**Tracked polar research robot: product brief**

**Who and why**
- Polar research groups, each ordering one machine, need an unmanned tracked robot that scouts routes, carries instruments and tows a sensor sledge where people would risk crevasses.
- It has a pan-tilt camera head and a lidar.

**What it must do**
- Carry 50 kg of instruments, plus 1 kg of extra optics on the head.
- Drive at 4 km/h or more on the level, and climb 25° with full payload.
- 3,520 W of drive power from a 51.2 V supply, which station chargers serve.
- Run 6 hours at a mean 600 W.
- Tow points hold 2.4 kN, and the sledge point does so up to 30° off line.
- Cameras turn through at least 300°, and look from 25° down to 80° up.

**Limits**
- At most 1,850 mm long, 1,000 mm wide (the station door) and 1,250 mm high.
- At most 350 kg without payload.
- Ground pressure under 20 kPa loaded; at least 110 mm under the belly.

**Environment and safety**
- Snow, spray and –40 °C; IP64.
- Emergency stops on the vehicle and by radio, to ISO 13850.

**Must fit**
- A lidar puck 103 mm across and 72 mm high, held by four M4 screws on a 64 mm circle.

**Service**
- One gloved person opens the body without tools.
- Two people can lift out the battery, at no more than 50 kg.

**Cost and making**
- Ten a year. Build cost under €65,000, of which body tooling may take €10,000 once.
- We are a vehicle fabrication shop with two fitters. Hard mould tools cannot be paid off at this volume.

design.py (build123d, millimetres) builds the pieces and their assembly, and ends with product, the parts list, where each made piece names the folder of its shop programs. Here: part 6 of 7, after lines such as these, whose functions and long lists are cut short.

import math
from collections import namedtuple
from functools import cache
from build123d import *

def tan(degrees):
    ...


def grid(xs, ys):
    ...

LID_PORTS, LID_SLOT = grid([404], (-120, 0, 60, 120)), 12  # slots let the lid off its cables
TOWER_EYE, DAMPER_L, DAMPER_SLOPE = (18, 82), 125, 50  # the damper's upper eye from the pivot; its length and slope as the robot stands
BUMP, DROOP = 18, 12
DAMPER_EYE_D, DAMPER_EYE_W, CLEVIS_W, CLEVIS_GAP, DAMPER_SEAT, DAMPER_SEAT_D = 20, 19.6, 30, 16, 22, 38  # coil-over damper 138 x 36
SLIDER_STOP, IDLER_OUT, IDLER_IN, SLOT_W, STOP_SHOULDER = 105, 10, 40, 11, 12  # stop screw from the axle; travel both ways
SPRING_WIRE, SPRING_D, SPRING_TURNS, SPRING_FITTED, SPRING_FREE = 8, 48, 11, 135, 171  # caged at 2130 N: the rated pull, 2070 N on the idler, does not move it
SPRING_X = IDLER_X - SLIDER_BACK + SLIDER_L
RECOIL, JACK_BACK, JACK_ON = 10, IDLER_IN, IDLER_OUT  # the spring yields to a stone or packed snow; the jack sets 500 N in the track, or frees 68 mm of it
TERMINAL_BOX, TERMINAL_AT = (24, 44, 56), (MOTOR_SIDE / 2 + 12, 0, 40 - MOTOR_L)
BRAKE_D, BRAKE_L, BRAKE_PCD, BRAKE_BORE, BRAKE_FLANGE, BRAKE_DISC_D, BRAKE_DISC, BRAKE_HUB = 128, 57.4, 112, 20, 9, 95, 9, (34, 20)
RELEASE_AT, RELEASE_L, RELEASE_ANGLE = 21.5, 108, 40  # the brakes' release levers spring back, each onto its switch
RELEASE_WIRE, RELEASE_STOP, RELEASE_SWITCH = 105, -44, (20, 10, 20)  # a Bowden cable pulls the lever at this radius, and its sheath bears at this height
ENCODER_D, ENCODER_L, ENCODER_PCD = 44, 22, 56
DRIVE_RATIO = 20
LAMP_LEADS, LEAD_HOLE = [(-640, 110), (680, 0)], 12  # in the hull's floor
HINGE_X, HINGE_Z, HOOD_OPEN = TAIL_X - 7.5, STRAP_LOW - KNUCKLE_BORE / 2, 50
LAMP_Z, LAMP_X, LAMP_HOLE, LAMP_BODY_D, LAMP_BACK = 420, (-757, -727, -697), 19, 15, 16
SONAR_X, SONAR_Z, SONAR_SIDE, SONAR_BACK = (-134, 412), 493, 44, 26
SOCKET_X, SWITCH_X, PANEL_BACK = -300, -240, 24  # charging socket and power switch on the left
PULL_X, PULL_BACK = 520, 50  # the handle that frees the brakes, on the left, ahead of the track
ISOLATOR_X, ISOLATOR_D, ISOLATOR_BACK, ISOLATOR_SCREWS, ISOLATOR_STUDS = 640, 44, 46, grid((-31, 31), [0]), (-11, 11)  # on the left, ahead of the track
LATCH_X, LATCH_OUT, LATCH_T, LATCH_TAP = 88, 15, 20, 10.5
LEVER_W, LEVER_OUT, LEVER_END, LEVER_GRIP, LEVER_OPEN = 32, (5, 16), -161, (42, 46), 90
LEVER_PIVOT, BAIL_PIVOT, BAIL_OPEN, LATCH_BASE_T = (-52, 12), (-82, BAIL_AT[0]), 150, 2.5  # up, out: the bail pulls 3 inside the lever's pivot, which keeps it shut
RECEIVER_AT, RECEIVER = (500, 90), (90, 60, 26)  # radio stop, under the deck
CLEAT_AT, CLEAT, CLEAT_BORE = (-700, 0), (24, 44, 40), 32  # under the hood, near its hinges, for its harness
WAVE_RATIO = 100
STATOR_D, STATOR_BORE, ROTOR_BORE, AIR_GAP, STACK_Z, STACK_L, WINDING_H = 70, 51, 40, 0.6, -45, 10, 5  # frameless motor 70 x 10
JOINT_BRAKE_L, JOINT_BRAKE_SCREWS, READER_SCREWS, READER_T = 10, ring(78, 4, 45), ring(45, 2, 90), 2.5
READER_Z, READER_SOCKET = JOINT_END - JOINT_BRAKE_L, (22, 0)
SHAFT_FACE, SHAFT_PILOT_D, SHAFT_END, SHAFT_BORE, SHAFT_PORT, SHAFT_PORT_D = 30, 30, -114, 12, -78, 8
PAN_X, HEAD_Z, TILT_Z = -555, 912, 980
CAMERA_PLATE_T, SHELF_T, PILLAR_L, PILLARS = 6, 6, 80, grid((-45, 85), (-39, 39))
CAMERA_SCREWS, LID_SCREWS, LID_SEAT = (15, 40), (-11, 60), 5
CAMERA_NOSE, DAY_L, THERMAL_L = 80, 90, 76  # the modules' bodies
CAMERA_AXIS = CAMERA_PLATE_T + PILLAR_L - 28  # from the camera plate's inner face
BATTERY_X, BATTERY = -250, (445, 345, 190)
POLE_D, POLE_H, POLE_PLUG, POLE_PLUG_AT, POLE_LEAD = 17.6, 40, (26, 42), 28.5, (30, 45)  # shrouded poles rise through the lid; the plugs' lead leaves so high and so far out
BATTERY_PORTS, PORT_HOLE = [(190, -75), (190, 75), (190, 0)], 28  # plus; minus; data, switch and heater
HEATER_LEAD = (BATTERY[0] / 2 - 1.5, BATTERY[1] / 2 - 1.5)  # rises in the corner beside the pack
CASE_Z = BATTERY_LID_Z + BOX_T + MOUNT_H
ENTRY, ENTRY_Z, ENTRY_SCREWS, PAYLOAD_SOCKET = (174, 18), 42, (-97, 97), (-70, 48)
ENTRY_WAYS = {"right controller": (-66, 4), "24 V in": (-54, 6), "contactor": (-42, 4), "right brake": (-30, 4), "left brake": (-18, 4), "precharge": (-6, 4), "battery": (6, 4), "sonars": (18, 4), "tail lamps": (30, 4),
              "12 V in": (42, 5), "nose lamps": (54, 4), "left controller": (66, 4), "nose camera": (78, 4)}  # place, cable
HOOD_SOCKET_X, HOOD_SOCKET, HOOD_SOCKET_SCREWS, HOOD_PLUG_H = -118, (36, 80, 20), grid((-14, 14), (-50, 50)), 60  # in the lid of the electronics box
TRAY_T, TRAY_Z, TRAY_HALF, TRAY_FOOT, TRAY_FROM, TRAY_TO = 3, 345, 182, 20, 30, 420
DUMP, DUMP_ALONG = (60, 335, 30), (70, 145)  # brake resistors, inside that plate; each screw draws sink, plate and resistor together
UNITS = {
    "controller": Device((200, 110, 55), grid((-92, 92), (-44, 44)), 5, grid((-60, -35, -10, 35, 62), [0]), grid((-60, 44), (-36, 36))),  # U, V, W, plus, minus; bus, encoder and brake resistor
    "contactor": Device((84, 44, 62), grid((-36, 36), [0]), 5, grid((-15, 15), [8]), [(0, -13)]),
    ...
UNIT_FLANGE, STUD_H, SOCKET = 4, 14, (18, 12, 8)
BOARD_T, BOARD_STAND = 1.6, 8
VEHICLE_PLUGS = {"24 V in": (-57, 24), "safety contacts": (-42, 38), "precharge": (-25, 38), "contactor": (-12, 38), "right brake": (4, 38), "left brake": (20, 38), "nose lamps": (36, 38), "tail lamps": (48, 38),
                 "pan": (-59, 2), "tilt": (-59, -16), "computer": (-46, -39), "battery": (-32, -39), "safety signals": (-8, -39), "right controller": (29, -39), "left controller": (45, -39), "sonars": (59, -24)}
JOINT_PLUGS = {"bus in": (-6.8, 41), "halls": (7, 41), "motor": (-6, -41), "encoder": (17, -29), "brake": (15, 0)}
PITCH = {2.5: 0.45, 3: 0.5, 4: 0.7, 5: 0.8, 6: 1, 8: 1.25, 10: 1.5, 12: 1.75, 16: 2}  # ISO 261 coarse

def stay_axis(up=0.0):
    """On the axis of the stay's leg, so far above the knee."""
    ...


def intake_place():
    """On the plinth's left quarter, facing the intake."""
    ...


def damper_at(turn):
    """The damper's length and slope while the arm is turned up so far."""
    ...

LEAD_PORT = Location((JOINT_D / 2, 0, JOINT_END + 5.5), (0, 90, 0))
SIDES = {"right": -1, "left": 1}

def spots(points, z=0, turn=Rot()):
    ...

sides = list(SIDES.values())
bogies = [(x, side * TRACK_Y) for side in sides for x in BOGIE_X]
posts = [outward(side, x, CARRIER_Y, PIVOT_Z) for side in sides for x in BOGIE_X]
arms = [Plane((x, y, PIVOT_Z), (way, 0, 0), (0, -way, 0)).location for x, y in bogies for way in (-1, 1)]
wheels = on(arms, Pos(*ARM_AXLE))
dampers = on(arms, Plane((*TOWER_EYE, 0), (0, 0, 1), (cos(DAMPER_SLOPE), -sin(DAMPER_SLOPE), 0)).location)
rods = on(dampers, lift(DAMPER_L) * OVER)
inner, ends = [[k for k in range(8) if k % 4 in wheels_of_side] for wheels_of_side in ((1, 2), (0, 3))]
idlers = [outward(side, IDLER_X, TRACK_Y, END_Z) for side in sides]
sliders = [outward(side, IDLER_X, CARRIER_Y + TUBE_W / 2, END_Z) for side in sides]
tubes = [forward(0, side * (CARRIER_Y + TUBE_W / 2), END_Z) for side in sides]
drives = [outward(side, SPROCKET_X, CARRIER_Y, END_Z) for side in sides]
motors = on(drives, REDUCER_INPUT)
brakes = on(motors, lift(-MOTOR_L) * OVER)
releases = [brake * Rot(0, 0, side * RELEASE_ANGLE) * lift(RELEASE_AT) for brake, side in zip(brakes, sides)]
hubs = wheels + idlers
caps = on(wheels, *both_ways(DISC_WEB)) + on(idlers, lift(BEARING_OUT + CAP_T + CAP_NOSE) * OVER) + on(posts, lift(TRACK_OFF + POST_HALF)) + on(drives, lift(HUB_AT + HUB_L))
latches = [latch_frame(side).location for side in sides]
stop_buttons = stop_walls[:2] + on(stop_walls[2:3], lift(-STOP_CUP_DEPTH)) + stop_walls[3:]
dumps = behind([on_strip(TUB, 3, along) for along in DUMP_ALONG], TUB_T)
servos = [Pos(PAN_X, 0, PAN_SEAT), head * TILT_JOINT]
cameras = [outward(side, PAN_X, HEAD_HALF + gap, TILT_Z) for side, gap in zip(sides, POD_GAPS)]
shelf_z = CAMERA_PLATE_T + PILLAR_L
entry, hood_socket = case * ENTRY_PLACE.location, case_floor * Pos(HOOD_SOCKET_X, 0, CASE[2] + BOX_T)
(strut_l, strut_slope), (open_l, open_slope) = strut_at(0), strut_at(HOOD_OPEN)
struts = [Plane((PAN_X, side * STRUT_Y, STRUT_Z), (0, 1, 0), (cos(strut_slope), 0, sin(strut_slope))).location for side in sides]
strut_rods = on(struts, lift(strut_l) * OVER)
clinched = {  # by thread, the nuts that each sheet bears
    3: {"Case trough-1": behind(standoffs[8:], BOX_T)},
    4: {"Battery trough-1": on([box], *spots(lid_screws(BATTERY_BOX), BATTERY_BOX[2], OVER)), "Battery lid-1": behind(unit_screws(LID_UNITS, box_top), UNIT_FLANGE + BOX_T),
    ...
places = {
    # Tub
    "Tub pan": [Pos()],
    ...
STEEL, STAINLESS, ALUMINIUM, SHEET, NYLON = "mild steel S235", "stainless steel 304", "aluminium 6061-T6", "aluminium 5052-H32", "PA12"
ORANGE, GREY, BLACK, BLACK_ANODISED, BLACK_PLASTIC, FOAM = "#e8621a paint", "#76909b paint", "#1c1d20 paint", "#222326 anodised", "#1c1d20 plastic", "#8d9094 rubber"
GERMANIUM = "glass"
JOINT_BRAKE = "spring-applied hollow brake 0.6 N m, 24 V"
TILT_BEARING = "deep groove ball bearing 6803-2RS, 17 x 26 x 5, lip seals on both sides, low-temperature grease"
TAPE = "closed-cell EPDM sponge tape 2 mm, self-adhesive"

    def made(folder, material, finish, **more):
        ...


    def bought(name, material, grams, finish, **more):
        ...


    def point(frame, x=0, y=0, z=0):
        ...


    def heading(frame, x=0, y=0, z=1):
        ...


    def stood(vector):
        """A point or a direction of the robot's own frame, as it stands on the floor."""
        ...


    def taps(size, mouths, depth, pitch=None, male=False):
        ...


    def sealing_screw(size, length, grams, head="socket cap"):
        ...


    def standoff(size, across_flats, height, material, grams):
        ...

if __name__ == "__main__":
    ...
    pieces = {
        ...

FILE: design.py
        "Joint brake disc": bought(JOINT_BRAKE, STEEL, 25, "steel"),
        "Joint brake screw": {"bought": "ISO4762 M3x16"},
        "Encoder reader": bought("absolute ring encoder read head 5 V, 19 bit, SPI", "FR4", 10, "green plastic"),
        "Reader screw": {"bought": "ISO4762 M2.5x6"},
        "Encoder ring": bought("magnetic ring of absolute encoder, 17 x 29", STAINLESS, 10, "steel"),
        "Output shaft": made("output_shaft", STAINLESS, "stainless steel"),
        "Port sleeve": bought("rubber cable sleeve, bore 7, cut to length", "rubber CR", 0.1, "black rubber"),
        "Joint seal": bought("rotary shaft seal 50 x 65 x 8, type AS, nbr", "rubber NBR", 17, "black rubber"),
        # Pedestal and head
        "Foot gasket": made("foot_gasket", "rubber EPDM", "black rubber"),
        "Pedestal foot": made("pedestal_foot", ALUMINIUM, ORANGE),
        "Pedestal": made("pedestal", ALUMINIUM, ORANGE),
        "Pedestal screw": {"bought": "ISO10642 M5x16"},
        "Backing plate": made("backing_plate", SHEET, "aluminium"),
        "Head spigot": made("head_spigot", ALUMINIUM, BLACK_ANODISED),
        "Spigot screw": {"bought": "ISO10642 M6x20"},
        "Foot screw": sealing_screw(6, 20, 6.5),
        "Head base": made("head_base", ALUMINIUM, ORANGE),
        "Base screw": {"bought": "ISO4762 M3x25"},
        "Pan stop pin": {"bought": "ISO2338 8x22"},
        "Drive cheek": made("drive_cheek", ALUMINIUM, ORANGE),
        "Bearing cheek": made("bearing_cheek", ALUMINIUM, ORANGE),
        "Drive cheek screw": {"bought": "ISO4762 M5x25"},
        "Bearing cheek screw": {"bought": "ISO4762 M5x12"},
        "Tilt bearing inner ring": bought(TILT_BEARING, "stainless steel 420", 3.5, "steel"),
        "Tilt bearing outer ring": bought(TILT_BEARING, "stainless steel 420", 4.5, "steel"),
        "Head cover": made("head_cover", NYLON, ORANGE),
        "Head tape": bought(TAPE + ", 0.9 m", "foam", 3, "black rubber"),
        "Head cover screw": {"bought": "ISO7380 M4x10"},
        "Crown plate": made("crown_plate", SHEET, ORANGE),
        "Crown screw": {"bought": "TAPPING 2.9x9.5", "finish": ORANGE},
        # Camera housings: day on the right, thermal on the left
        "Camera plate": made("camera_plate", SHEET, ORANGE),
        "Plate screw": {"bought": "ISO4762 M3x20"},
        "Tilt stop pin": {"bought": "ISO2338 8x12"},
        "Far hub": made("far_hub", ALUMINIUM, ORANGE),
        "Far hub screw": {"bought": "ISO4762 M3x12"},
        "Set screw": {"bought": "ISO4026 M4x10"},
        "Pillar": standoff(4, 7, PILLAR_L, ALUMINIUM, 9),
        "Camera shelf": made("camera_shelf", SHEET, "aluminium"),
        "Shelf screw": {"bought": "ISO4762 M4x12"},
        "Day camera": bought("zoom block camera, Ethernet, PoE 4 W", ALUMINIUM, 420, "black paint", threads=taps(4, spots(grid(CAMERA_SCREWS, [0]), shelf_z), 7)),
        "Thermal camera": bought("thermal camera 640 x 512, Ethernet, PoE 3 W", ALUMINIUM, 380, "black paint", threads=taps(4, spots(grid(CAMERA_SCREWS, [0]), shelf_z), 7)),
        "Camera screw": {"bought": "ISO4762 M4x12"},
        "Day cover": made("day_cover", NYLON, ORANGE),
        "Thermal cover": made("thermal_cover", NYLON, ORANGE),
        "Camera tape": bought(TAPE + ", 0.6 m", "foam", 1.5, "black rubber"),
        "Camera cover screw": sealing_screw(4, 10, 1.7),
        "Optics screw": sealing_screw(4, 20, 2.5),
        "Day window": made("window", "acrylic", "clear"),
        "Thermal window": bought("germanium window 50 x 3", GERMANIUM, 31, "#2a2d33 paint"),
    }

    def every(*names):
        return [f"{name}-{k + 1}" for name in names for k in range(len(places[name]))]

    def share(k, count, *names):
        """The k-th of count equal lots of the copies of each piece."""
        lots = [(name, len(places[name]) // count) for name in names]
        return [f"{name}-{k * size + j + 1}" for name, size in lots for j in range(size)]

    def nth(k, *names):
        return [f"{name}-{k + 1}" for name in names]

    def frame_of(copy):
        name, number = copy.rsplit("-", 1)
        return places[name][int(number) - 1]

    def paired(how, first, second):
        """Joins of copies in step; a lot of the first goes with each of the second."""
        return [[copy, second[k * len(second) // len(first)], how] for k, copy in enumerate(first)]

    def put(copies, way=(0, 0, 1), travel=40):
        return {"put": copies, "from": stood(way), "travel": travel}

    def ease_in(copies, *moves):
        """Copies that come in by several straight moves, given from their place outward."""
        return {"put": copies, "path": [stood(move) for move in moves]}

    def axial(copies, travel=None, way=1):
        """Steps for copies that come in along their own z."""
        ways = {}
        for copy in copies:
            ways.setdefault(tuple(heading(frame_of(copy), z=way)), []).append(copy)
        return [put(lot, direction, travel or 40) for direction, lot in ways.items()]

    def from_inside(copies):
        """Screws that are let down into the tub, and then driven along their own z."""
        return [{"put": step["put"], "path": [[70 * value for value in step["from"]], [0, 0, 350]]} for step in axial(copies)]

    def bench(name, steps, way=(0, 0, 1), travel=40):
        """A group that is built aside, and then put in."""
        return [{"group": name, "steps": steps}, put(["@" + name], way, travel)]

    def nuts_in(sheet):
        return [f"Clinch nut M{size}-{k + 1}" for size, sheets in clinched.items() for k, name in enumerate(name for name, nuts in sheets.items() for _ in nuts) if name == sheet]

    def with_nuts(sheet):
        """Steps for a sheet and the nuts that are pressed into it."""
        return [{"put": [sheet]}, *axial(nuts_in(sheet), 8)]

    def lamp_steps(numbers):
        return [step for k in numbers for step in axial(nth(k, "Lamp grommet", "Marker lamp"))]

    def eye_steps(k):
        """The camera in the tail, or the one in the nose."""
        return axial(nth(2 + k, "Small camera")) + axial(share(k, 2, "Tail eye screw")) + axial(share(k, 2, "Tail eye nut"), 15)

    def stop_steps(k):
        return axial(nth(k, "Stop button body", "Stop button head"), 55) + axial(nth(9 + k, "Panel nut"), 45, -1)

    AHEAD, AFT, LEFT, RIGHT, UNDER = (1, 0, 0), (-1, 0, 0), (0, 1, 0), (0, -1, 0), (0, 0, -1)

    def hinge(name, base, frame, axis=LEFT, **more):
        return {"name": name, "type": "hinge", "on": base, "moves": name, "at": stood(point(frame)), "axis": stood(axis), **more}

    def slide(name, base, frame, travel, way=AHEAD):
        return {**hinge(name, base, frame, way, range=travel), "type": "slide"}

    def spring(copy, *ends):
        """Each end is a body, a frame and a height in it."""
        return {"copy": copy, **{word: [body, stood(point(frame, z=z))] for word, (body, frame, z) in zip(("from", "to"), ends)}}

    HUB_RINGS = ("Hub bearing inner ring", "Hub bearing outer ring")
    bodies, joints, stops, loops, couples, springs, motor_drives = {"frame": ["Tub pan-1"]}, [], [], [], [], [], []

    def cap(k):
        return nth(k, "End cap", "Cap screw")

    def hub_steps(k, holder):
        """Two bearings, their spacer and the circlip go into an arm or an idler."""
        way = heading(hubs[k], z=-1)
        return [{"put": holder}, put(nth(2 * k, *HUB_RINGS), way, 62), put(nth(k, "Bearing spacer"), way, 48), put(nth(2 * k + 1, *HUB_RINGS), way, 22), put(nth(k, "Hub circlip"), way, 10)]

    # ---- Bogies
    bogie_steps, outer_wheel_steps, bends = [], [], []
    (longest, steepest), (shortest, flattest) = damper_at(-DROOP), damper_at(BUMP)
    for b, (x, y) in enumerate(bogies):
        side = list(SIDES)[b // 2]
        name = f"{side} {('rear', 'front')[b % 2]} bogie"
        steps, damper_steps, wheel_steps = [{"put": nth(b, "Stop block")}, *axial(share(b, 4, "Clevis bush"), 20)], [], []
        for k, end in enumerate(("trailing", "leading"), 2 * b):
            arm, damper, rod, wheel = *[f"{name} {end} {part}" for part in ("arm", "damper", "rod")], f"{side} road wheel {k % 4 + 1}"
            bodies[arm] = share(k, 8, "Bogie arm", "Pivot bush", "Damper screw") + share(k, 10, "Hub bearing outer ring", "Hub circlip")
            bodies[wheel] = share(k, 8, "Wheel axle", "Wheel disc", "Tyre") + share(k, 10, "Hub bearing inner ring", "Bearing spacer") + cap(2 * k) + cap(2 * k + 1)
            kit = nth(k // 2, *(("End damper body", "End damper rod", "End bogie spring", "End stop buffer") if k in ends else ("Damper body", "Damper rod", "Bogie spring", "Stop buffer")))
            barrel, piston, coil, buffer = kit
            bodies[damper], bodies[rod] = [barrel, coil, *nth(k, "Clevis screw", "Clevis nut")], [piston, buffer]
            joints += [hinge(arm, "frame", arms[k], heading(arms[k]), range=[-DROOP, BUMP]), hinge(wheel, arm, wheels[k]),
                       hinge(damper, "frame", dampers[k], heading(arms[k]), range=[math.floor(DAMPER_SLOPE - steepest), math.ceil(DAMPER_SLOPE - flattest)]),
                       slide(rod, damper, rods[k], [round(length - DAMPER_L, 2) for length in (shortest, longest)], heading(dampers[k]))]
            loops.append({"between": [rod, arm], "at": stood(point(rods[k])), "axis": stood(LEFT)})
            stops += [{"joint": arm, "at": at, "between": [piston, barrel]} for at in (-DROOP, BUMP)]
            bends.append([buffer, barrel])
            springs.append(spring(coil, (damper, dampers[k], DAMPER_SEAT), (rod, rods[k], DAMPER_SEAT)))
            damper_steps += [put(kit, heading(dampers[k])), *axial(nth(k, "Clevis screw"), 50), *axial(nth(k, "Clevis nut"), 20)]
            wheel_steps += bench(arm, hub_steps(k, nth(k, "Bogie arm")) + axial(share(k, 8, "Pivot bush"), 20, -1) + axial(nth(k, "Wheel axle"), 90), heading(dampers[k]), 70) + axial(nth(k, "Damper screw"), 60)
        steps += damper_steps + wheel_steps
        for j in range(4 * b, 4 * b + 4):
            lot = outer_wheel_steps if heading(caps[j]) == heading(posts[b]) else steps
            lot += bench(f"wheel {j + 1}", [{"put": nth(j, "Wheel disc")}, *axial(nth(j, "Tyre"))], heading(caps[j])) + axial(cap(j)[:1]) + axial(cap(j)[1:])
        bogie_steps += bench(name, steps, heading(posts[b]), 170) + [put(nth(b, "Cross pin"), UNDER, 55)] + axial(cap(18 + b)[:1]) + axial(cap(18 + b)[1:])

    # ---- Idlers, return rollers and track drives
    carrier_steps, tensioner_steps, drive_steps = [], [], []
    for s, side in enumerate(SIDES):
        out, inboard, hub = heading(drives[s]), heading(drives[s], z=-1), 8 + s
        sprocket, rotor, slider, plunger, idler, jack = [f"{side} {part}" for part in ("sprocket", "motor", "tensioner", "plunger", "idler", "jack")]
        track = f"Track-{s + 1}"
        turns = [360 * travel / PITCH[16] for travel in (-JACK_ON, JACK_BACK)]
        bodies[sprocket] = share(s, 2, "Sprocket", "Sprocket hub", "Sprocket screw", "Sprocket shaft", "Hub key", "Tail key", "Drive bearing inner ring", "Drive spacer", "Shaft circlip", "Reducer output") + cap(22 + s)
        bodies[rotor] = nth(s, "Motor rotor", "Reducer input", "Brake disc", "Encoder hub")
        bodies[slider] = share(s, 2, "Slider", "Wear strip", "Idler axle", "Slider screw", "Tensioner spring", "Cage screw") + share(hub, 10, "Hub bearing inner ring", "Bearing spacer") + cap(16 + s)
        bodies[idler] = nth(s, "Idler") + share(hub, 10, "Hub bearing outer ring", "Hub circlip")
        bodies[plunger], bodies[jack] = nth(s, "Plunger", "Jack pad"), nth(s, "Jack screw")
        joints += [hinge(sprocket, "frame", drives[s]), hinge(rotor, "frame", motors[s], AHEAD),
                   {**hinge(jack, "frame", tubes[s], AHEAD, range=turns), "type": "screw", "pitch": PITCH[16], "holds_by": nth(s, "Jack screw", "Jack nut"), "after": {plunger: -RECOIL}},
                   {**slide(slider, "frame", sliders[s], [-IDLER_OUT, IDLER_IN]), "after": {jack: turns[1]}}, slide(plunger, slider, tubes[s], [-RECOIL, 0]), hinge(idler, slider, idlers[s])]
        stops += [{"joint": slider, "at": end, "between": nth(s, "Slider screw", "Tensioner tube")} for end in (-IDLER_OUT, IDLER_IN)]
        stops += [{"joint": plunger, "at": at, "between": nth(s, "Plunger", part)} for at, part in ((-RECOIL, "Slider"), (0, "Cage screw"))]
        springs.append(spring(f"Tensioner spring-{s + 1}", (slider, tubes[s], SPRING_X), (plunger, tubes[s], SPRING_X + SPRING_FITTED)))
        couples += [{"follows": rotor, "drive": sprocket, "ratio": DRIVE_RATIO, "between": nth(s, "Reducer input", "Reducer output"), "unit": True},
                    {"follows": idler, "drive": sprocket, "between": nth(s, "Idler", "Sprocket"), "belt": track}]
        couples += [{"follows": f"{side} road wheel {k + 1}", "drive": sprocket, "between": [f"Tyre-{8 * s + 2 * k + 1}", f"Sprocket-{s + 1}"], "belt": track} for k in range(4)]
        for k, which in enumerate(("inner", "outer"), 2 * s):
            bodies[f"{side} {which} roller"] = nth(k, "Return roller")
            joints.append(hinge(f"{side} {which} roller", "frame", places["Return roller"][k]))
            couples.append({"follows": f"{side} {which} roller", "drive": sprocket, "between": nth(k, "Return roller") + nth(s, "Sprocket"), "belt": track})
        motor_drives.append({"joint": sprocket, "by": nth(s, "Motor case", "Motor rotor"), "rated": 105, "peak": 260, "speed": 900, "brake": True})
        carrier_steps += bench(side + " carrier", [{"put": nth(s, "Carrier")}, put(share(s, 2, "Bogie post", "Roller stub", "Tensioner tube"), out), put(nth(s, "Tube end"), AHEAD)], out) + from_inside(share(s, 2, "Carrier screw"))
        tensioner_steps += [*bench(slider, [{"put": nth(s, "Slider")}, *axial(share(s, 2, "Wear strip"), 10), put(nth(s, "Idler axle"), out, 55),
                                            put(nth(s, "Tensioner spring"), AHEAD), put(nth(s, "Plunger"), AHEAD, 130), put(nth(s, "Cage screw"), AHEAD, 170), put(nth(s, "Jack pad"), AHEAD, 10),  # caged in a press
                                            *bench(idler, hub_steps(hub, nth(s, "Idler")), out, 65), put(cap(16 + s)[:1], out), put(cap(16 + s)[1:], out)], AFT, 320),
                            put(nth(s, "Slider screw"), out)]
        carrier_steps += bench(jack, [{"put": nth(s, "Jack screw")}, put(nth(s, "Jack nut"), AFT, 100)], AHEAD, 76)
        rollers, circlips = share(s, 2, "Return roller"), share(s, 2, "Roller circlip")
        carrier_steps += [put([copy], out, 150) for copy in (rollers[0], circlips[0])]
        outer_wheel_steps += [put([copy], out, 50) for copy in (circlips[1], rollers[1], circlips[2])]
        rings = ("Drive bearing inner ring", "Drive bearing outer ring")
        drive_steps += [{"group": side + " gearmotor", "steps": [{"put": nth(s, "Reducer housing", "Reducer output", "Reducer input")}, put(nth(s, "Motor case", "Motor rotor"), AFT, 60), *axial(share(s, 2, "Motor screw")),
                                                                 put(nth(s, "Brake body", "Brake release", "Release stop", "Release switch", "Brake disc"), AFT, 70), *axial(share(s, 2, "Brake screw"), 60), put(nth(s, "Encoder case", "Encoder hub"), AFT), *axial(share(s, 2, "Encoder screw"))]},
                        ease_in([f"@{side} gearmotor"], (0, -36 * out[1], 0), (0, 0, 300)), *axial(share(s, 2, "Reducer screw")),
                        *bench(side + " bearing unit", [{"put": nth(s, "Bearing housing")}, put(nth(2 * s + 1, *rings), inboard, 75), put(nth(s, "Drive spacer"), inboard, 60), put(nth(2 * s, *rings), inboard, 30),
                                                        put(nth(s, "Housing circlip"), inboard, 12), put(nth(s, "Sprocket shaft"), out, 160), put(nth(s, "Shaft circlip"), inboard, 85), put(nth(s, "Drive seal"), out, 90),
                                                        put(nth(s, "Housing O-ring"), inboard, 95), put(nth(s, "Hub key", "Tail key"), AHEAD, 15)], out, 95),
                        *axial(share(s, 2, "Housing screw")),
                        *bench(sprocket, [{"put": nth(s, "Sprocket hub")}, put(nth(s, "Sprocket"), out, 55), *axial(share(s, 2, "Sprocket screw"))], out, 70), put(cap(22 + s)[:1], out), put(cap(22 + s)[1:], out)]

    # ---- Pan and tilt
    def servo_steps(k, wall):
        """A servo joint is built onto the wall that carries it."""
        front, back = heading(servos[k]), heading(servos[k], z=-1)
        return [{"put": [wall]},
                *bench(f"servo {k + 1}", [{"put": nth(k, "Wave housing", "Wave output", "Wave input")},
                                          *bench(f"rotor {k + 1}", [{"put": nth(k, "Rotor hub")}, put(nth(k, "Magnet rotor"), back)], back), *axial(share(k, 2, "Rotor screw")),
                                          *bench(f"stator {k + 1}", [{"put": nth(k, "Joint housing")}, put(nth(k, "Stator"), back)], back, 70),
                                          put(nth(k, "Joint brake", "Joint brake disc"), back), *axial(share(k, 2, "Joint brake screw")), put(nth(k, "Encoder reader"), back), *axial(share(k, 2, "Reader screw"))], back, 100),
                *axial(share(k, 2, "Joint screw")), put(nth(k, "Joint seal"), front), put(nth(k, "Output shaft"), front, 150), put(nth(k, "Encoder ring"), back, 60)]

    def board_steps(k):
        return axial(share(k, 3, "Standoff")) + axial([(every("Joint board", "Vehicle board"))[k]]) + axial(share(k, 3, "Board screw"))

    def camera_steps(k, camera, cover, window):
        out = heading(cameras[k])
        return [*axial(share(k, 2, "Pillar")), *bench(camera, [{"put": nth(k, "Camera shelf")}, put([camera], heading(cameras[k], z=-1)), *axial(share(k, 2, "Camera screw"))], out, 70), *axial(share(k, 2, "Shelf screw")),
                *bench(cover, [{"put": [cover]}, *axial([window]), {"put": nth(k, "Camera tape"), "in_place": "wound"}], out, 110), *axial(share(k, 2, "Camera cover screw"), 65)]

    SERVO_FIXED = ("Wave housing", "Joint housing", "Joint screw", "Stator", "Joint brake", "Joint brake screw", "Encoder reader", "Reader screw", "Joint seal")
    SERVO_OUTPUT, SERVO_ROTOR = ("Wave output", "Output shaft", "Encoder ring"), ("Wave input", "Rotor hub", "Magnet rotor", "Rotor screw", "Joint brake disc")

    # ---- Hood: it opens on the straps' pins once both latches are thrown, and its stays latch when it is wide open
    bodies["hood"] = (every("Hood", "Plinth", "Cabin", "Cabin bead", "Hood strap", "Hood screw", "Hood lug", "Lug screw", "Lug pivot screw", "Hood handle", "Handle screw", "Deck plug", "Jig screw", "Jig nut",
                            "Latch keeper", "Keeper plate", "Keeper doubler", "Keeper screw", "Keeper plate screw", "Keeper plate nut", "Harness cleat", "Camera boss", "Front boss", "Camera pad", "Small camera screw",
                            "Stop button body", "Stop button head", "Stop cup", "Stop receiver", "Satellite antenna", "Lidar gasket", "Lidar base", "Lidar window", "Lidar cap", "Lidar screw",
                            "Aerial", "Aerial cover", "Aerial screw", "Intake body", "Intake cap", "Intake screw", "Intake membrane",
                            "Foot gasket", "Pedestal foot", "Pedestal", "Pedestal screw", "Backing plate", "Head spigot", "Spigot screw", "Foot screw")
                      + nuts_in("Hood strap-1") + nuts_in("Hood strap-2") + every("Panel nut")[9:13] + [f"Small camera-{k}" for k in (1, 2, 3, 5)] + ["Pan stop pin-1"]
                      + share(0, 2, *SERVO_FIXED, "Joint board", "Tail eye screw", "Tail eye nut") + share(0, 3, "Standoff", "Board screw"))
    thrown = {f"{side} {part}": angle for side in SIDES for part, angle in (("latch", LEVER_OPEN), ("bail", BAIL_OPEN))}
    joints.append(hinge("hood", "frame", Pos(HINGE_X, 0, HINGE_Z), RIGHT, range=[0, HOOD_OPEN], after=thrown, holds_by=["Hood stay rod-1", "Hood stay tube-1"]))
    stops += [{"joint": "hood", "at": 0, "between": ["Hood-1", "Hood seal-1"]}, {"joint": "hood", "at": HOOD_OPEN, "between": ["Hood stay rod-1", "Hood stay tube-1"]}]
    bends += [["Hood seal-1", "Hood-1"]]
    hood_stay_steps, followers = [], []
    for s, side in enumerate(SIDES):
        latch, bail, stay, rod = [f"{side} {part}" for part in ("latch", "bail", "hood stay", "hood stay rod")]
        lever_pivot, bail_pivot = [latches[s] * Pos(0, up, LATCH_OUT + out) for up, out in (LEVER_PIVOT, BAIL_PIVOT)]
        bodies[latch], bodies[bail], bodies[stay], bodies[rod] = [nth(s, name) for name in ("Latch lever", "Latch bail", "Hood stay tube", "Hood stay rod")]
        joints += [hinge(latch, "frame", lever_pivot, heading(latches[s], -1, 0, 0), range=[0, LEVER_OPEN], holds_by="hand"),
                   hinge(bail, latch, bail_pivot, heading(latches[s], 1, 0, 0), range=[0, BAIL_OPEN], slack=True),
                   hinge(stay, "frame", struts[s], RIGHT, range=[0, math.ceil(open_slope - strut_slope)]), slide(rod, stay, strut_rods[s], [0, round(open_l - strut_l, 2)], heading(struts[s]))]
        loops.append({"between": [rod, "hood"], "at": stood(point(strut_rods[s])), "axis": stood(LEFT)})
        stops += [{"joint": latch, "at": at, "between": nth(s, "Latch lever", "Latch base")} for at in (0, LEVER_OPEN)]
        followers.append({"joint": bail, "between": nth(s, "Latch bail", "Latch keeper"), "pushed": True})
        bends.append(nth(s, "Post buffer", "Head spigot"))
        hood_stay_steps += [*bench(side + " post buffer", [{"put": nth(s, "Post buffer")}, put(nth(s, "Buffer nut"), UNDER)]), put(nth(s, "Hood stay tube", "Hood stay rod")),
                            *axial(nth(s, "Post screw"), 70), *axial(nth(s, "Post nut"), 15), put(nth(s, "Hood lug")), *axial(nth(s, "Lug pivot screw"))]

    bodies["pan"] = (share(0, 2, *SERVO_OUTPUT) + share(1, 2, *SERVO_FIXED, "Joint board") + share(1, 3, "Standoff", "Board screw")
                     + ["Pan stop pin-2"] + every("Head base", "Base screw", "Drive cheek", "Bearing cheek", "Drive cheek screw", "Bearing cheek screw", "Tilt bearing outer ring", "Head cover", "Head tape", "Head cover screw", "Crown plate", "Crown screw"))
    bodies["tilt"] = share(1, 2, *SERVO_OUTPUT) + every("Tilt bearing inner ring", "Port sleeve", "Camera plate", "Plate screw", "Tilt stop pin", "Far hub", "Far hub screw", "Set screw", "Pillar", "Camera shelf", "Shelf screw", "Day camera", "Thermal camera",
                                                         "Camera screw", "Day cover", "Thermal cover", "Camera tape", "Camera cover screw", "Optics screw", "Day window", "Thermal window")
    for k, (name, base, travel, speed) in enumerate((("pan", "hood", [-170, 170], 45), ("tilt", "pan", [-30, 90], 30))):
        bodies[name + " rotor"] = share(k, 2, *SERVO_ROTOR)
        joints += [hinge(name, base, servos[k], heading(servos[k]), range=travel), hinge(name + " rotor", base, servos[k], heading(servos[k]))]
        couples.append({"follows": name + " rotor", "drive": name, "ratio": -WAVE_RATIO, "between": nth(k, "Wave input", "Wave output"), "unit": True})
        motor_drives.append({"joint": name, "by": nth(k, "Stator", "Magnet rotor"), "rated": 24, "peak": 48, "speed": speed, "brake": True})

    BEDDED = {"Tub wall-1": nth(0, "Carrier", "Reducer housing"), "Tub wall-2": nth(1, "Carrier", "Reducer housing"), "Tub pan-1": every("Tail stay", "Tail pod", "Heat sink"), "Hull-1": every("Tail cap", "Latch bracket", "Isolator") + ["Small camera-4"],
              "Hood-1": every("Keeper plate", "Aerial cover", "Camera pad"), "Camera pad-1": ["Small camera-3"], "Head cover-1": ["Crown plate-1"],
              "Plinth-1": ["Intake body-1"], "Head base-1": every("Drive cheek", "Bearing cheek"), "Camera boss-1": ["Small camera-1"], "Camera boss-2": ["Small camera-2"], "Front boss-1": ["Small camera-5"]}
    joins = [*paired("weld", every("Tub wall", "Tub rim", "Bearer", "Stay pad", "Tail rib", "Tow beam"), ["Tub pan-1"]), *paired("weld", every("Tub wall", "Tail rib", "Head post"), ["Tub rim-1"]), *paired("weld", every("Tow plate", "Stay hanger"), ["Tow beam-1"]),
             *[join for name in ("Bogie post", "Roller stub", "Tensioner tube") for join in paired("weld", every(name), every("Carrier"))], *paired("weld", every("Tube end"), every("Tensioner tube")),
             *paired("weld", every("Battery side", "Case side"), every("Battery trough", "Case trough")), *paired("weld", every("Post cap", "Stay leg"), every("Head post", "Tail stay")),
             *paired("press", every("Hinge pin"), ["Tail cap-1"]), *paired("glue", every("Fairing clip"), ["Tail fairing-1"]),
             *paired("press", every("Pivot bush"), every("Bogie arm")), *paired("press", every("Cross pin"), every("Bogie post")), *paired("press", every("Idler axle"), every("Slider")),
             *paired("press", every("Clevis bush"), every("Stop block")), *paired("press", every("Wear strip"), every("Slider")), *paired("glue", every("Jack pad"), every("Plunger")),
             *paired("press", every("Hub bearing outer ring"), every("Bogie arm", "Idler")), *paired("press", every("Drive bearing inner ring"), every("Sprocket shaft")), *paired("press", every("Drive seal"), every("Bearing housing")),
             *paired("press", every("Joint seal"), ["Pedestal-1", "Drive cheek-1"]), ["Tilt bearing outer ring-1", "Bearing cheek-1", "press"],
             *paired("press", every("Pan stop pin", "Tilt stop pin"), every("Pedestal", "Head base", "Camera plate")),
             *paired("glue", every("Tyre"), every("Wheel disc")), *paired("clamp", every("Encoder hub"), every("Motor rotor")),
             *paired("glue", every("Stator"), every("Joint housing")), *paired("glue", every("Magnet rotor"), every("Rotor hub")), *paired("glue", every("Encoder ring"), every("Output shaft")), ["Port sleeve-1", "Output shaft-2", "glue"],
             *paired("glue", every("Nose fairing", "Rub rail", "Cap doubler", "Bracket doubler"), ["Hull-1"]), *paired("glue", every("Plinth", "Cabin", "Aerial", "Keeper doubler", "Harness cleat", "Stop receiver", "Stop cup", "Deck plug"), ["Hood-1"]),
             *paired("glue", every("Camera boss", "Front boss", "Satellite antenna", "Cabin bead"), ["Cabin-1"]), *paired("glue", every("Cabin bead", "Intake membrane", "Backing plate"), ["Plinth-1"]), ["Hood seal-1", "Rub rail-1", "glue"],
             *paired("glue", every("Head tape", "Camera tape"), every("Head cover", "Day cover", "Thermal cover")),
             *paired("glue", every("Vent grille"), ["Nose fairing-1"]), ["Jaw plate-1", "Tail fairing-1", "glue"], ["Intake cap-1", "Intake body-1", "glue"], ["Heater mat-1", "Battery-1", "glue"], *paired("glue", every("Day window", "Thermal window"), every("Day cover", "Thermal cover")),
             *[[nut, sheet, "press"] for sheet in sorted({sheet for sheets in clinched.values() for sheet in sheets}) for nut in nuts_in(sheet)],
             *[[copy, wall, "glue"] for wall, copies in BEDDED.items() for copy in copies],  # sealant, which only seals: screws hold them
             *paired("glue", every("Cap screw")[:16], every("Wheel axle")),  # threadlocker, as on every screw of the running gear and the servo joints
             *paired("snap", every("Roller circlip"), every("Roller stub")), *paired("snap", every("Hub circlip"), every("Bogie arm", "Idler")),
             *paired("snap", every("Housing circlip", "Shaft circlip"), every("Bearing housing", "Sprocket shaft")),
             *paired("press", every("Battery plug"), ["Battery-1"]), ["Breather-1", "Tub pan-1", "glue"], ["Tow pin-1", "Tow jaw-1", "snap"]]

    order = [
        {"put": ["Tub pan-1"]}, put(every("Bearer", "Stay pad"), travel=320), put(every("Tail rib"), AHEAD), put(["Tub wall-1"], RIGHT), put(["Tub wall-2"], LEFT), put(["Tub rim-1"]), put(every("Head post")), put(every("Post cap")),
        put(["Tow beam-1"], AFT), put(["Tow plate-1"], AFT), put(["Stay hanger-1"], UNDER),
        *axial(nuts_in("Tub pan-1"), 8), *axial(every("Drain screw", "Breather")), *axial(["Tail pod-1"]), *from_inside(every("Pod screw")),
        *[ease_in([copy], heading(frame_of(copy), z=10), (-190, 0, 0), (0, 0, 330)) for copy in every("Brake resistor")[::-1]], *axial(every("Heat sink")), *axial(every("Resistor screw"), 70),
        *carrier_steps, *bogie_steps, *tensioner_steps, *drive_steps,
        {"put": every("Track"), "in_place": "wound"},  # an endless belt, hooked over the sprocket and then over the idler while the jack is backed off
        *outer_wheel_steps,
        *bench("battery box", [*with_nuts("Battery trough-1"), put(["Battery side-1"], RIGHT), put(["Battery side-2"], LEFT)], travel=320), *axial(every("Box screw")),
        put(["Hull gasket-1"], travel=360),
        *bench("hull", [{"put": ["Hull-1"]}, put(every("Lead grommet")), *bench("nose fairing", [{"put": ["Nose fairing-1"]}, *lamp_steps((6, 7)), *axial(every("Vent grille"))], UNDER),
                        *axial(every("Cap doubler", "Bracket doubler"), way=-1), put(["Rub rail-1"]), put(["Hood seal-1"]),
                        *axial(every("Sonar", "Charge socket", "Power switch body", "Power switch button", "Release handle"), 55), *axial(every("Panel nut")[:9], 55, -1),
                        *bench("tail cap", [{"put": ["Tail cap-1"]}, *[step for strap in every("Hood strap") for step in bench(strap.lower(), with_nuts(strap))], *axial(every("Hinge pin"), 90)], AFT, 60), *axial(every("Tail cap screw")),
                        *axial(["Isolator-1"], 70), *axial(every("Isolator screw")), *axial(every("Isolator nut"), 15), *eye_steps(1), *axial(every("Latch bracket")), *axial(every("Bracket screw"))], travel=480),
        put(every("Hull spacer")), put(every("Hull screw")),
        *bench("tail fairing", [{"put": ["Tail fairing-1"]}, *axial(["Jaw plate-1"]), *lamp_steps(range(6)), *[step for clip in every("Fairing clip") for step in bench(clip.lower(), with_nuts(clip))]], AFT, 260), put(every("Clip screw")),
        *bench("tail stay", [{"put": ["Tail stay-1"]}, *axial(["Stay leg-1"])], heading(stay_axis().location, z=-1), 30), *axial(every("Stay screw")), *axial(["Stay foot screw-1"], 155),
        *axial(share(0, 3, "Jaw washer")), *axial(share(1, 3, "Jaw washer")), *axial(["Tow jaw-1"]), *axial(share(2, 3, "Jaw washer")), *axial(every("Jaw screw")), *axial(["Tow pin-1"], 90),
        # All that needs service goes in through the hull's collar
        *[put(every(name), travel=400) for name in ("Floor foam", "Heater mat", "Side foam", "End foam", "Battery", "Top foam")],
        *bench("battery lid", [*with_nuts("Battery lid-1"), put(every("Grommet")[:3]), put(every("Rubber mount")), *axial(every("Mount nut")), put(every("Main fuse", "Bus bar")), put(every("Terminal screw"))], travel=200),
        put(share(0, 2, "Lid screw")), put(every("Battery plug")),
        *bench("drive tray", [*with_nuts("Drive tray-1"), put(every("Motor controller", "Contactor", "Converter 24 V", "Converter 12 V", "Charge fuse", "Converter fuse", "Drive fuse", "Precharge relay", "Precharge resistor")),
                              put(every("Unit screw"))], travel=420), put(every("Tray screw")),
        *bench("electronics box", [*with_nuts("Case trough-1"), put(["Case side-1"], RIGHT), put(["Case side-2"], LEFT), *axial(["Cable entry-1"]), *axial(every("Entry screw")),
                                   *axial(["Payload socket-1"]), *axial(["Panel nut-14"], way=-1)], travel=170), put(every("Mount screw")),
        ease_in(["Safety relay-1"], (0, 0, 10), (-20, 0, 0), (0, 0, 120)), put(every("Computer", "Radio", "Navigator"), travel=130), put(every("Case screw")), *board_steps(2),
        ease_in(["Bay floor-1"], (20, 0, 0), (0, 0, 120)), *bench("tray lid", [{"put": ["Tray lid-1"]}, put(every("Grommet")[3:])], travel=120), put(every("Tray lid screw")), put(every("Payload rail"), travel=100), put(every("Rail screw")),
        *bench("case lid", [*with_nuts("Case lid-1"), put(every("Hood socket", "Hood plug")), put(every("Socket screw"))]), put(share(1, 2, "Lid screw")),
        *hood_stay_steps,
        *bench("hood", [
            {"put": ["Hood-1"]}, *axial(every("Keeper doubler", "Harness cleat"), way=-1), *axial(every("Keeper plate")), *axial(every("Keeper plate screw")), *axial(every("Keeper plate nut"), 15),
            *axial(every("Latch keeper")), *axial(every("Keeper screw")), *axial(every("Hood handle", "Deck plug", "Stop cup")), *axial(every("Handle screw")),
            *axial(every("Jig screw")), *axial(every("Jig nut"), 15), *axial(["Camera pad-1"]), *eye_steps(0), *stop_steps(1), *stop_steps(2), *axial(["Stop receiver-1"], way=-1),
            *axial(["Aerial-1"]), put(["Aerial cover-1"], travel=60), *axial(every("Aerial screw")),
            *bench("plinth", [
                {"put": ["Plinth-1"]}, *axial(["Intake membrane-1"]), *bench("intake", [{"put": ["Intake body-1"]}, put(["Intake cap-1"], travel=60)], heading(intake_place().location)), *axial(every("Intake screw")),
                put(["Foot gasket-1"]), *bench("pedestal", [*servo_steps(0, "Pedestal-1"), *axial(["Pan stop pin-1"]), put(["Pedestal foot-1"], UNDER, 60), *axial(every("Pedestal screw"))], travel=60),
                *bench("backing plate", [{"put": ["Backing plate-1"]}, put(every("Head spigot"), UNDER), put(every("Spigot screw")), *board_steps(0)], UNDER, 200), put(every("Foot screw"))], travel=150)], travel=260),
        *axial(every("Hood screw")), *axial(every("Lug screw")),
        *bench("cabin", [
            {"put": ["Cabin-1"]}, *axial(every("Camera boss", "Front boss", "Satellite antenna")), *axial([f"Small camera-{k}" for k in (1, 2, 5)]), *axial(every("Small camera screw")),
            put(["Lidar gasket-1"]), put(every("Lidar base", "Lidar window", "Lidar cap")), *axial(every("Lidar screw")), *stop_steps(0), *stop_steps(3)], travel=120),
        {"put": ["Cabin bead-1"], "in_place": "poured"},  # gunned into the joint
        *bench("head base", [{"put": ["Head base-1"]}, *axial(["Pan stop pin-2"])]), put(every("Base screw")), *board_steps(1),
        *bench("tilt drive", [*servo_steps(1, "Drive cheek-1"), *axial(["Port sleeve-1"], 15), put(["Camera plate-1"], RIGHT), *axial(every("Plate screw")), put(["Tilt stop pin-1"], RIGHT, 15)], RIGHT, 150), *axial(every("Drive cheek screw")),
        *bench("bearing cheek", [{"put": ["Bearing cheek-1"]}, put(every("Tilt bearing inner ring", "Tilt bearing outer ring"), LEFT)], LEFT), *axial(every("Bearing cheek screw")),
        *bench("head cover", [{"put": ["Head cover-1"]}, {"put": ["Head tape-1"], "in_place": "wound"}], travel=140),  # tape is laid from the roll, here and in the camera covers
        *axial(every("Head cover screw")), *axial(["Crown plate-1"]), *axial(every("Crown screw")),

        put(["Far hub-1"], LEFT), *axial(["Set screw-1"], 25), put(["Camera plate-2"], LEFT), *axial(every("Far hub screw")), put(["Tilt stop pin-2"], LEFT, 15),
        *camera_steps(0, "Day camera-1", "Day cover-1", "Day window-1"), *axial(every("Optics screw")), *camera_steps(1, "Thermal camera-1", "Thermal cover-1", "Thermal window-1"),
        *[ease_in(nth(k, "Latch base", "Latch lever", "Latch bail"), (0, 0, 10), heading(latches[k], z=40)) for k in range(2)], *axial(every("Latch screw")),
    ]

    # ---- Harness
    # 51.2 V, battery, 200 A: main fuse, isolator, contactor, and an 80 A fuse for each motor controller (40 A, 100 A peak). The power switch wakes the battery's management.
    # Between isolator and contactor the charging socket joins through a 30 A fuse, and both converters and the precharge relay through one of 15 A. That relay charges the controllers through 68 ohms, and opens again.
    # Over 59 V, or while a full or cold pack takes no charge, each controller's chopper burns the braking power in its resistor: 1.3 kW for a stop; 480 W for long, which is 2 km/h down 30 degrees.
    # The finned sinks outside give that to the air, and keep the nose plate under 100 C. Each resistor's thermal switch goes to its controller, which then stops the robot; it does not break the resistor's circuit.
    # 24 V, 15 A: vehicle board, with a fuse each for the coils (5 A; they take 2.7 A), the head (8 A; 3.15 A for each joint, which takes 2.7 A at peak), and logic, safety relay, radio stop, eight lamps and six sonars (2 A; 0.8 A).
    # 12 V, 15 A: computer (8.5 A). Its PoE ports feed lidar, radio, both head cameras (23 W) and the payload socket (25 W), its USB ports five small cameras and the navigator.
    # Track motors: three 10 mm2 phase leads each from their controller; their encoders: 5 V cable to the same controller; their brakes (1.25 A each): switched outputs of the vehicle board.
    # Pan and tilt: each joint board has its own lead (24 V, CAN) from the vehicle board, and leads to motor, Hall sensors, brake and encoder. It commutates by the Hall sensors and measures the current,
    # which a comparator cuts at 2.4 A (48 N m). Above 20 degrees of tilt, where the day camera's heel nears the pedestal, it holds the torque under 10 N m.
    # Four stop buttons and the radio stop have two contacts each, in two channels; each channel has a cable of its own to the safety relay, which pulses them, and locks out on a short or if they differ.
    # On a stop its first contact has the controllers brake down a ramp (0.09 g from full speed). After 1.5 s the others cut contactor and track brakes, the head, and the controllers' safe torque off:
    # all four drives lose power, and all brakes fall in. It resets only if the contactor's mirror contact has closed. The switches of both brake releases lie in the safe torque off line: with a brake freed, nothing drives.
    # The controllers' bus leads, which carry the safe torque off line, have latching JST XA plugs: they fit no other socket of the board, and no other lead fits theirs.
    # Heater mat: switched by the battery's own management. Battery, controllers, sonars and computer share the vehicle board's CAN bus. There is no fan.
    # All that the hood carries hangs on one plug, which stays in when the hood opens. The head's leads end in crimped contacts, which pass the bores singly and clip into their housings afterwards.
    RED, DARK, PHASE, SIGNAL, DATA = "red rubber", "black rubber", "orange rubber", "grey rubber", "blue rubber"

    def cable(d, finish, *corners, bend=3.3):
        """A run through corners, which are rounded to so many diameters. A body's name among them holds for the corners after it."""
        body, spots_on_way, through = "frame", [], []
        for corner in corners:
            body = corner if isinstance(corner, str) else body
            spots_on_way += [] if isinstance(corner, str) else [(body, Vector(*corner))]
        ways = [(b[1] - a[1]).normalized() for a, b in zip(spots_on_way, spots_on_way[1:])]
        for (body, here), before, after in zip(spots_on_way, ways[:1] + ways, ways + ways[-1:]):
            reach = bend * d * tan(before.get_angle(after) / 2)
            for spot, way in ((here - before * reach, before), (here + after * reach, after)):
                if not through or math.dist(stood(spot), through[-1][1]) > 0.5:
                    through.append([body, stood(spot), stood(way)])
        return {"d": d, "finish": finish, "through": through}

    def stud(copy, unit, k):
        return point(frame_of(copy), *UNITS[unit].studs[k], UNITS[unit].size[2] + STUD_H - 4)

    def socket(copy, unit, k):
        return point(frame_of(copy), *UNITS[unit].sockets[k], UNITS[unit].size[2] + SOCKET[2])

    def plug(copy, name):
        return point(frame_of(copy), *{**VEHICLE_PLUGS, **JOINT_PLUGS}[name], BOARD_T)

    def post(k):
        return point(frame_of("Battery-1"), *BATTERY_PORTS[k], BATTERY[2] + POLE_H)

    def pole_lead(k):
        return point(places["Battery plug"][k], POLE_LEAD[1], 0, POLE_LEAD[0])

    def rise(terminal, z):
        return [terminal, (*terminal[:2], z)]

    def drop(z, terminal):
        return rise(terminal, z)[::-1]

    def bridge(high, low):
        return [high, *drop(high[2], low)]

    def back_of(copy, depth, clear, aside=0):
        """From the back of a device in a wall."""
        return [point(frame_of(copy), aside, 0, -depth), point(frame_of(copy), aside, 0, -depth - clear)]

    def leaving(name, terminal):
        """From a terminal in the electronics box through its grip in the cable entry."""
        return [*rise(terminal, CROSSING_Z[name]), *[point(entry, ENTRY_WAYS[name][0], 0, out) for out in (-24, 50)]]

    def from_board(name):
        return leaving(name, plug("Vehicle board-1", name))

    def round_case(name, x, y):
        """From the vehicle board, across under the bay's floor, and aft beside the electronics box."""
        *inside, (_, way, _) = from_board(name)
        return [*inside, (-148, way, LOW_RUN), (-125, way, UNDER_FLOOR), (x, way, UNDER_FLOOR), (x, y, UNDER_FLOOR)]

    def through_lid(k, low, high, aside=0):
        """Upward through a grommet of the tray lid."""
        x, y = LID_PORTS[k]
        return [(x, y + aside, low), (x, y + aside, high)]

    def to_hinge(d, finish, terminal, place):
        """A run from a terminal to its way in the hood's socket; and the first corners of the run from the plug, which falls aft between the posts and turns up beside the hinges."""
        pin, (across, out) = point(hood_socket, HOOD_SOCKET[0] / 2, 5 * (place - 7), -10), BUNDLE[place]
        x, y, z = point(hood_socket, -HOOD_SOCKET[0] - 6, across, (HOOD_SOCKET[2] + HOOD_PLUG_H) / 2 - out)
        return cable(d, finish, *rise(terminal, pin[2]), pin), [(x, y, z), (x - 30 + out / 3, y, z), "hood", (LOOP_X - out, y, SAG_Z - out)]

    def hood_lead(d, finish, terminal, place, *corners):
        """Both runs; the second goes on through the cleat, and forward under the hood to its corners. None in a corner stands for its lane in the bundle."""
        (inner, sag), (across, out) = to_hinge(d, finish, terminal, place), BUNDLE[place]
        (x0, y, z0), (x1, _, z1) = [point(frame_of("Harness cleat-1"), x, across, out - CLEAT[2] / 2) for x in (-CLEAT[0], 40)]
        lane = [corner if isinstance(corner, str) else [own if value is None else value for value, own in zip(corner, (0, y, z1))] for corner in corners]
        return [inner, cable(d, finish, *sag, (LOOP_X - out, y, z0 + (LOOP_X - out - x0) * (z1 - z0) / (x1 - x0)), (x1, y, z1), *lane)]

    def computer_port(k):
        return socket("Computer-1", "computer", k)

    def in_head(*corners):
        """Corners measured from where the pan and tilt axes cross."""
        return [(PAN_X + x, y, TILT_Z + z) for x, y, z in corners]

    def motor_lead(k, aside, out):
        """From the stator, out through the housing's port; phases and Hall sensors lie side by side."""
        return [point(servos[k], x, aside, LEAD_PORT.position.Z) for x in (STATOR_D / 2 - 2, out)]

    def stop_lead(k, channel, aside):
        """Into one of a stop button's two contacts, from above."""
        return [point(stop_buttons[k], aside, up, 12 * channel - 40) for up in (45, 10)]

    def brake_lead(k):
        return point(servos[k], 38, 7, READER_Z)

    # The height at which each cable crosses the electronics box
    OVER_PLUGS, LOW_RUN, UNDER_FLOOR = 513, CASE_Z + ENTRY_Z, 455
    CROSSING_Z = {"right controller": 465, "24 V in": 441, "contactor": 489, "right brake": 489, "left brake": 477, "precharge": 499, "battery": 459, "sonars": 441, "tail lamps": 465, "12 V in": OVER_PLUGS, "nose lamps": 477,
                  "left controller": 441, "nose camera": OVER_PLUGS}
    ISOLATED, SWITCHED, FUSED = stud("Contactor-1", "contactor", 0), stud("Contactor-1", "contactor", 1), stud("Converter fuse-1", "branch fuse", 1)
    cables = [
        cable(11, RED, pole_lead(0), stud("Main fuse-1", "fuse", 0)),
        cable(11, RED, stud("Main fuse-1", "fuse", 1), (30, -186, 426), (350, -186, 426), *through_lid(0, 420, 510), *back_of("Isolator-1", ISOLATOR_BACK + STUD_H, 110, ISOLATOR_STUDS[0])[::-1]),
        cable(11, RED, *back_of("Isolator-1", ISOLATOR_BACK + STUD_H, 55, ISOLATOR_STUDS[1]), *through_lid(3, 420, 510)[::-1], (340, 40, 436), ISOLATED),
        cable(11, DARK, pole_lead(1), stud("Bus bar-1", "bus bar", 0)),
        cable(9, DARK, stud("Motor controller-1", "controller", 4), (245, -70, 432), (245, 186, 432), (-40, 186, 424), stud("Bus bar-1", "bus bar", 2)),
        cable(9, DARK, stud("Motor controller-2", "controller", 4), (197, 172, 412), (10, 172, 424), stud("Bus bar-1", "bus bar", 3)),
        *[cable(5, RED, ISOLATED, (270, 34 * way, ISOLATED[2]), *drop(ISOLATED[2], stud(fuse, "branch fuse", 0))) for fuse, way in zip(every("Charge fuse", "Converter fuse"), sides)],
        cable(3, RED, *rise(FUSED, 402), *drop(402, stud("Precharge relay-1", "relay", 1))),
        cable(3, RED, stud("Precharge relay-1", "relay", 0), (241, 40, 385), (241, -40, 385), stud("Precharge resistor-1", "resistor", 0)),
        cable(3, RED, *bridge(SWITCHED, stud("Precharge resistor-1", "resistor", 1))),
        cable(4, SIGNAL, *from_board("precharge"), *drop(LOW_RUN, socket("Precharge relay-1", "relay", 0))),
        cable(5, RED, *back_of("Charge socket-1", PANEL_BACK, 30, -4), *drop(500, (-296, 186, 444)), (20, 186, 444), (60, 100, 454), *drop(454, stud("Charge fuse-1", "branch fuse", 1))),
        cable(5, DARK, *back_of("Charge socket-1", PANEL_BACK, 30, 4), *drop(500, (-306, 176, 444)), (-120, 176, 444), stud("Bus bar-1", "bus bar", 1)),
        cable(3, SIGNAL, *back_of("Power switch body-1", PANEL_BACK, 30), *drop(500, (-240, 196, UNDER_FLOOR)), (-75, 196, UNDER_FLOOR), *drop(UNDER_FLOOR, (post(2)[0] - 4.5, *post(2)[1:]))),
        cable(6, SIGNAL, *from_board("24 V in"), *drop(LOW_RUN, socket("Converter 24 V-1", "converter", 1))),
        cable(5, SIGNAL, *leaving("12 V in", computer_port(3)), *drop(LOW_RUN, socket("Converter 12 V-1", "converter", 1))),
        cable(4, SIGNAL, *from_board("contactor"), *drop(LOW_RUN, socket("Contactor-1", "contactor", 0))),
        cable(4, DATA, *from_board("battery"), *drop(LOW_RUN, post(2))),
        cable(2, RED, *[point(frame_of("Heater mat-1"), *corner) for corner in ((170, BATTERY[1] / 2 - 10, 1), (180, HEATER_LEAD[1], 1), (*HEATER_LEAD, 1))],
              *[point(frame_of("Battery-1"), *corner, BATTERY[2] + 10) for corner in (HEATER_LEAD, (HEATER_LEAD[0], 0), (BATTERY_PORTS[2][0] + 7, 0))]),
        *[cable(4, DATA, *rise(terminal, OVER_PLUGS), *drop(OVER_PLUGS, computer_port(k)))
          for terminal, k in ((plug("Vehicle board-1", "computer"), 1), (socket("Radio-1", "radio", 0), 7), (socket("Navigator-1", "navigator", 0), 12))],
        cable(4, DATA, *rise(computer_port(0), OVER_PLUGS), *back_of("Payload socket-1", PANEL_BACK, 30)[::-1]),
        *[cable(d, SIGNAL, *rise(plug("Vehicle board-1", name), z), *drop(z, socket("Safety relay-1", "safety relay", k))) for k, (name, d, z) in enumerate((("safety contacts", 6, 507), ("safety signals", 4, 495)))],
        cable(4, DATA, *leaving("nose camera", computer_port(2)), (340, 100, LOW_RUN), *through_lid(2, 441, 480, 3), (640, 40, 480), *back_of("Small camera-4", 14, 40)[::-1]),
    ]
    for s, (side, way) in enumerate(SIDES.items()):
        controller, converter = f"Motor controller-{s + 1}", ("Converter 24 V-1", "Converter 12 V-1")[s]
        inlet, (x, y, z) = socket(converter, "converter", 0), point(motors[s], *TERMINAL_AT)
        fuse, resistor = f"Drive fuse-{s + 1}", [point(dumps[s], 0, -way * y, DUMP[2] / 2) for y in (DUMP[1] / 2 + 28, DUMP[1] / 2)]
        lever = point(releases[s], RELEASE_WIRE, 0, -7)
        cables += [cable(9, RED, *bridge(SWITCHED, stud(fuse, "branch fuse", 0))),
                   cable(9, RED, *rise(stud(fuse, "branch fuse", 1), 444), (230, 60 * way, 444), stud(controller, "controller", 3)),
                   cable(6, PHASE, *rise(socket(controller, "controller", 2 + s), 440), (395, 165 * way, 440), (440, resistor[0][1], 395), *resistor),
                   cable(4, RED, *rise((FUSED[0], FUSED[1] + 2.5 * way, FUSED[2]), 436), *drop(436, (inlet[0] + 4, *inlet[1:]))),
                   cable(4, DARK, stud(controller, "controller", 4), *drop(TRAY_Z + 65, (inlet[0] - 4, *inlet[1:]))),
                   *[cable(7, PHASE, (x + 16 * (k - 1), y - 6 * way, z + TERMINAL_BOX[1] / 2), *rise((x + 16 * (k - 1), 12 * way, TRAY_Z - 30), TRAY_Z + 65), stud(controller, "controller", k)) for k in range(3)],
                   cable(5, DATA, point(brakes[s], ENCODER_D / 2, 0, BRAKE_L + ENCODER_L / 2), (24.5, 22 * way, z), (24.5, 22 * way, 432), *drop(432, socket(controller, "controller", 1 - s))),
                   cable(4, SIGNAL, *from_board(side + " brake"), (60, 9 * way, LOW_RUN), (60, 9 * way, z), point(brakes[s], BRAKE_D / 2, 0, 30)),
                   cable(3, SIGNAL, point(releases[s], BRAKE_D / 2 + RELEASE_SWITCH[0] / 2, -way * RELEASE_SWITCH[1] / 2, 17), *[point(brakes[s], BRAKE_D / 2 + out, 0, RELEASE_AT + 17) for out in (22, 0)]),
                   cable(5, DARK, lever, *rise((452, *lever[1:]), 380), *through_lid(1, 424, 506, 3 * way), *back_of("Release handle-1", PULL_BACK, 50, -4 * way)[::-1], bend=7),  # Bowden cable
                   cable(4, DATA, *from_board(side + " controller"), *drop(LOW_RUN, socket(controller, "controller", s)))]

    # Lamps and sonars are wired from one to the next
    cables += [cable(4, SIGNAL, *from_board("nose lamps"), (340, 54, LOW_RUN), *through_lid(2, 441, 488, -3), (*LAMP_LEADS[1], 488), (*LAMP_LEADS[1], 436), *back_of("Marker lamp-7", LAMP_BACK, 30, -3)[::-1]),
               cable(4, SIGNAL, *round_case("tail lamps", -105, 152), (-420, 152, UNDER_FLOOR), (-500, 152, 490), (*LAMP_LEADS[0], 490), (*LAMP_LEADS[0], 426), *back_of("Marker lamp-6", LAMP_BACK, 25, -3)[::-1]),
               cable(4, SIGNAL, *back_of("Marker lamp-4", LAMP_BACK, 20, 3), (-725, 50, 443), (-725, -50, 443), *back_of("Marker lamp-1", LAMP_BACK, 20, -3)[::-1]),
               *[cable(4, SIGNAL, *back_of(f"Marker lamp-{a}", LAMP_BACK, 16, 3), *back_of(f"Marker lamp-{b}", LAMP_BACK, 16, -3)[::-1]) for a, b in ((7, 8), (6, 5), (5, 4), (1, 2), (2, 3))],
               cable(4, DATA, *round_case("sonars", -95, 164), *rise((-180, 164, UNDER_FLOOR), 500), *back_of("Sonar-3", SONAR_BACK, 35, 4)[::-1]),
               *[cable(4, DATA, *back_of(f"Sonar-{a}", SONAR_BACK, 20, -4), *past, *back_of(f"Sonar-{b}", SONAR_BACK, 20, 4)[::-1])
                 for a, b, *past in ((3, 4), (4, 6, (500, 190, 545), (640, 170, 540)), (6, 5, (770, 0, 522)), (5, 2), (2, 1))]]

    # Hood. Its thirteen leads turn beside the hinges, where opening it hardly changes their length, and keep clear of the stays
    LOOP_X, SAG_Z, BUNDLE = -728, 508, grid((-10, -5, 0, 5, 10), (-5.5, 0, 5.5))
    inner_run, sag = to_hinge(4, DATA, computer_port(8), 14)
    cables += [inner_run, cable(4, DATA, *sag, *back_of("Small camera-3", 14, 30)[::-1]),
               *hood_lead(5, DATA, computer_port(4), 7, (190, None, None), *back_of("Lidar base-1", 14, 190)[::-1]),
               *hood_lead(4, DATA, computer_port(11), 6, (230, None, None), (330, 0, 800), *back_of("Small camera-5", 14, 110)[::-1]),
               *hood_lead(3, DARK, socket("Navigator-1", "navigator", 1), 4, (-195, None, None), (-195, -5, 790), *back_of("Satellite antenna-1", 12, 25)[::-1]),
               *hood_lead(3, DARK, socket("Radio-1", "radio", 1), 0, (-100, None, None), *back_of("Aerial-1", 0, 60)[::-1])]
    for s, way in enumerate(sides):
        cables += hood_lead(4, DATA, computer_port(5 + s), 3 + 6 * s, (0, None, None), *back_of(f"Small camera-{s + 1}", 14, 80)[::-1])
    for channel in range(2):
        apart = 8 * channel
        receiver_leads = [[point(frame_of("Stop receiver-1"), way * (RECEIVER[0] / 2 + x), 2 * apart - 8, -RECEIVER[2] / 2) for x in (0, 30)] for way in (-1, 1)]
        cables += [*hood_lead(5, SIGNAL, socket("Safety relay-1", "safety relay", 2 + channel), 12 + channel, (-625, None, None), (-610, 140 + apart, 622 + apart), *stop_lead(1, channel, 4)),
                   cable(5, SIGNAL, "hood", *stop_lead(1, channel, -4)[::-1], (-400, 150, 650 + apart), (-195, 150, 650 + apart), (apart - 175, 20 - apart, 650 + apart), (apart - 175, 20 - apart, 815), *stop_lead(3, channel, 4)),
                   cable(5, SIGNAL, "hood", *stop_lead(3, channel, -4)[::-1], *stop_lead(0, channel, 4)),
                   cable(5, SIGNAL, "hood", *stop_lead(0, channel, -4)[::-1], (-155, 20 - apart, 815), (-155, 20 - apart, 670), (300, RECEIVER_AT[1] + 2 * apart - 8, 670), *receiver_leads[0][::-1]),
                   cable(5, SIGNAL, "hood", *receiver_leads[1], *stop_lead(2, channel, 0))]

    # Head. Three cables hang in a loop under the pan shaft, and twist there; the cameras' two lie in a loop round the tilt shaft
    port_y = point(servos[1], z=SHAFT_PORT)[1]
    cables += [*hood_lead(4.5, SIGNAL, plug("Vehicle board-1", "pan"), 2, (-582, None, None), (-582, -16, 774), *drop(774, plug("Joint board-1", "bus in"))),
               *hood_lead(4.5, SIGNAL, plug("Vehicle board-1", "tilt"), 8, (PAN_X + 2.8, None, None), "pan",
                          *in_head((2.8, 0, -49.5), (16, 43, -49.5), (36, 43, -16)), *drop(TILT_Z - 16, plug("Joint board-2", "bus in"))),
               *[cable(3, finish, "hood", *motor_lead(0, 1.8 * way, 48.5), (PAN_X + 48.5, 1.8 * way, 779), (-530, 30 * way, 779), (-578, 30 * way, 779), *drop(779, plug("Joint board-1", name)))
                 for name, finish, way in (("motor", PHASE, 1), ("halls", DATA, -1))],
               cable(3, SIGNAL, "hood", *rise(brake_lead(0), 773), (-548, 20, 773), *drop(773, plug("Joint board-1", "brake"))),
               cable(3, DATA, "hood", *rise(point(servos[0], *READER_SOCKET, READER_Z - READER_T - 4), 769), (-545, 30, 769), *drop(769, plug("Joint board-1", "encoder"))),
               *[cable(3, finish, "pan", *motor_lead(1, up, 58), *drop(TILT_Z + up, plug("Joint board-2", name))) for name, finish, up in (("motor", PHASE, -1.8), ("halls", DATA, 1.8))],
               cable(3, SIGNAL, "pan", brake_lead(1), *in_head((38, 45, 7), (87, 45, 7)), *drop(TILT_Z + 7, plug("Joint board-2", "brake"))),
               cable(3, DATA, "pan", *[point(servos[1], x, 0, READER_Z - READER_T - 2) for x in (READER_SOCKET[0] + 3, 78)], *drop(TILT_Z, plug("Joint board-2", "encoder")))]
    for k, (way, length) in enumerate(zip(sides, (DAY_L, THERMAL_L))):
        x, y, apart, back = -2.3, 1.8 * way, 1.7 * way, CAMERA_NOSE - length - SOCKET[2]
        cables += hood_lead(3, DATA, computer_port(9 + k), 5 + 6 * k, (PAN_X - 30, None, None), (PAN_X + x, y, None), "pan",
                            *in_head((x, y, -51 - apart), (-28 + 2 * apart, port_y, -51 - apart), (-28 + apart, port_y, 28 - apart)), "tilt", *in_head((30 - apart, port_y, 28 - apart), (30 - apart, port_y, apart), (0, port_y, apart)),
                            point(cameras[k], z=17), *[point(cameras[k], back - 26, 0, z) for z in (17, CAMERA_AXIS)], point(cameras[k], back, 0, CAMERA_AXIS))
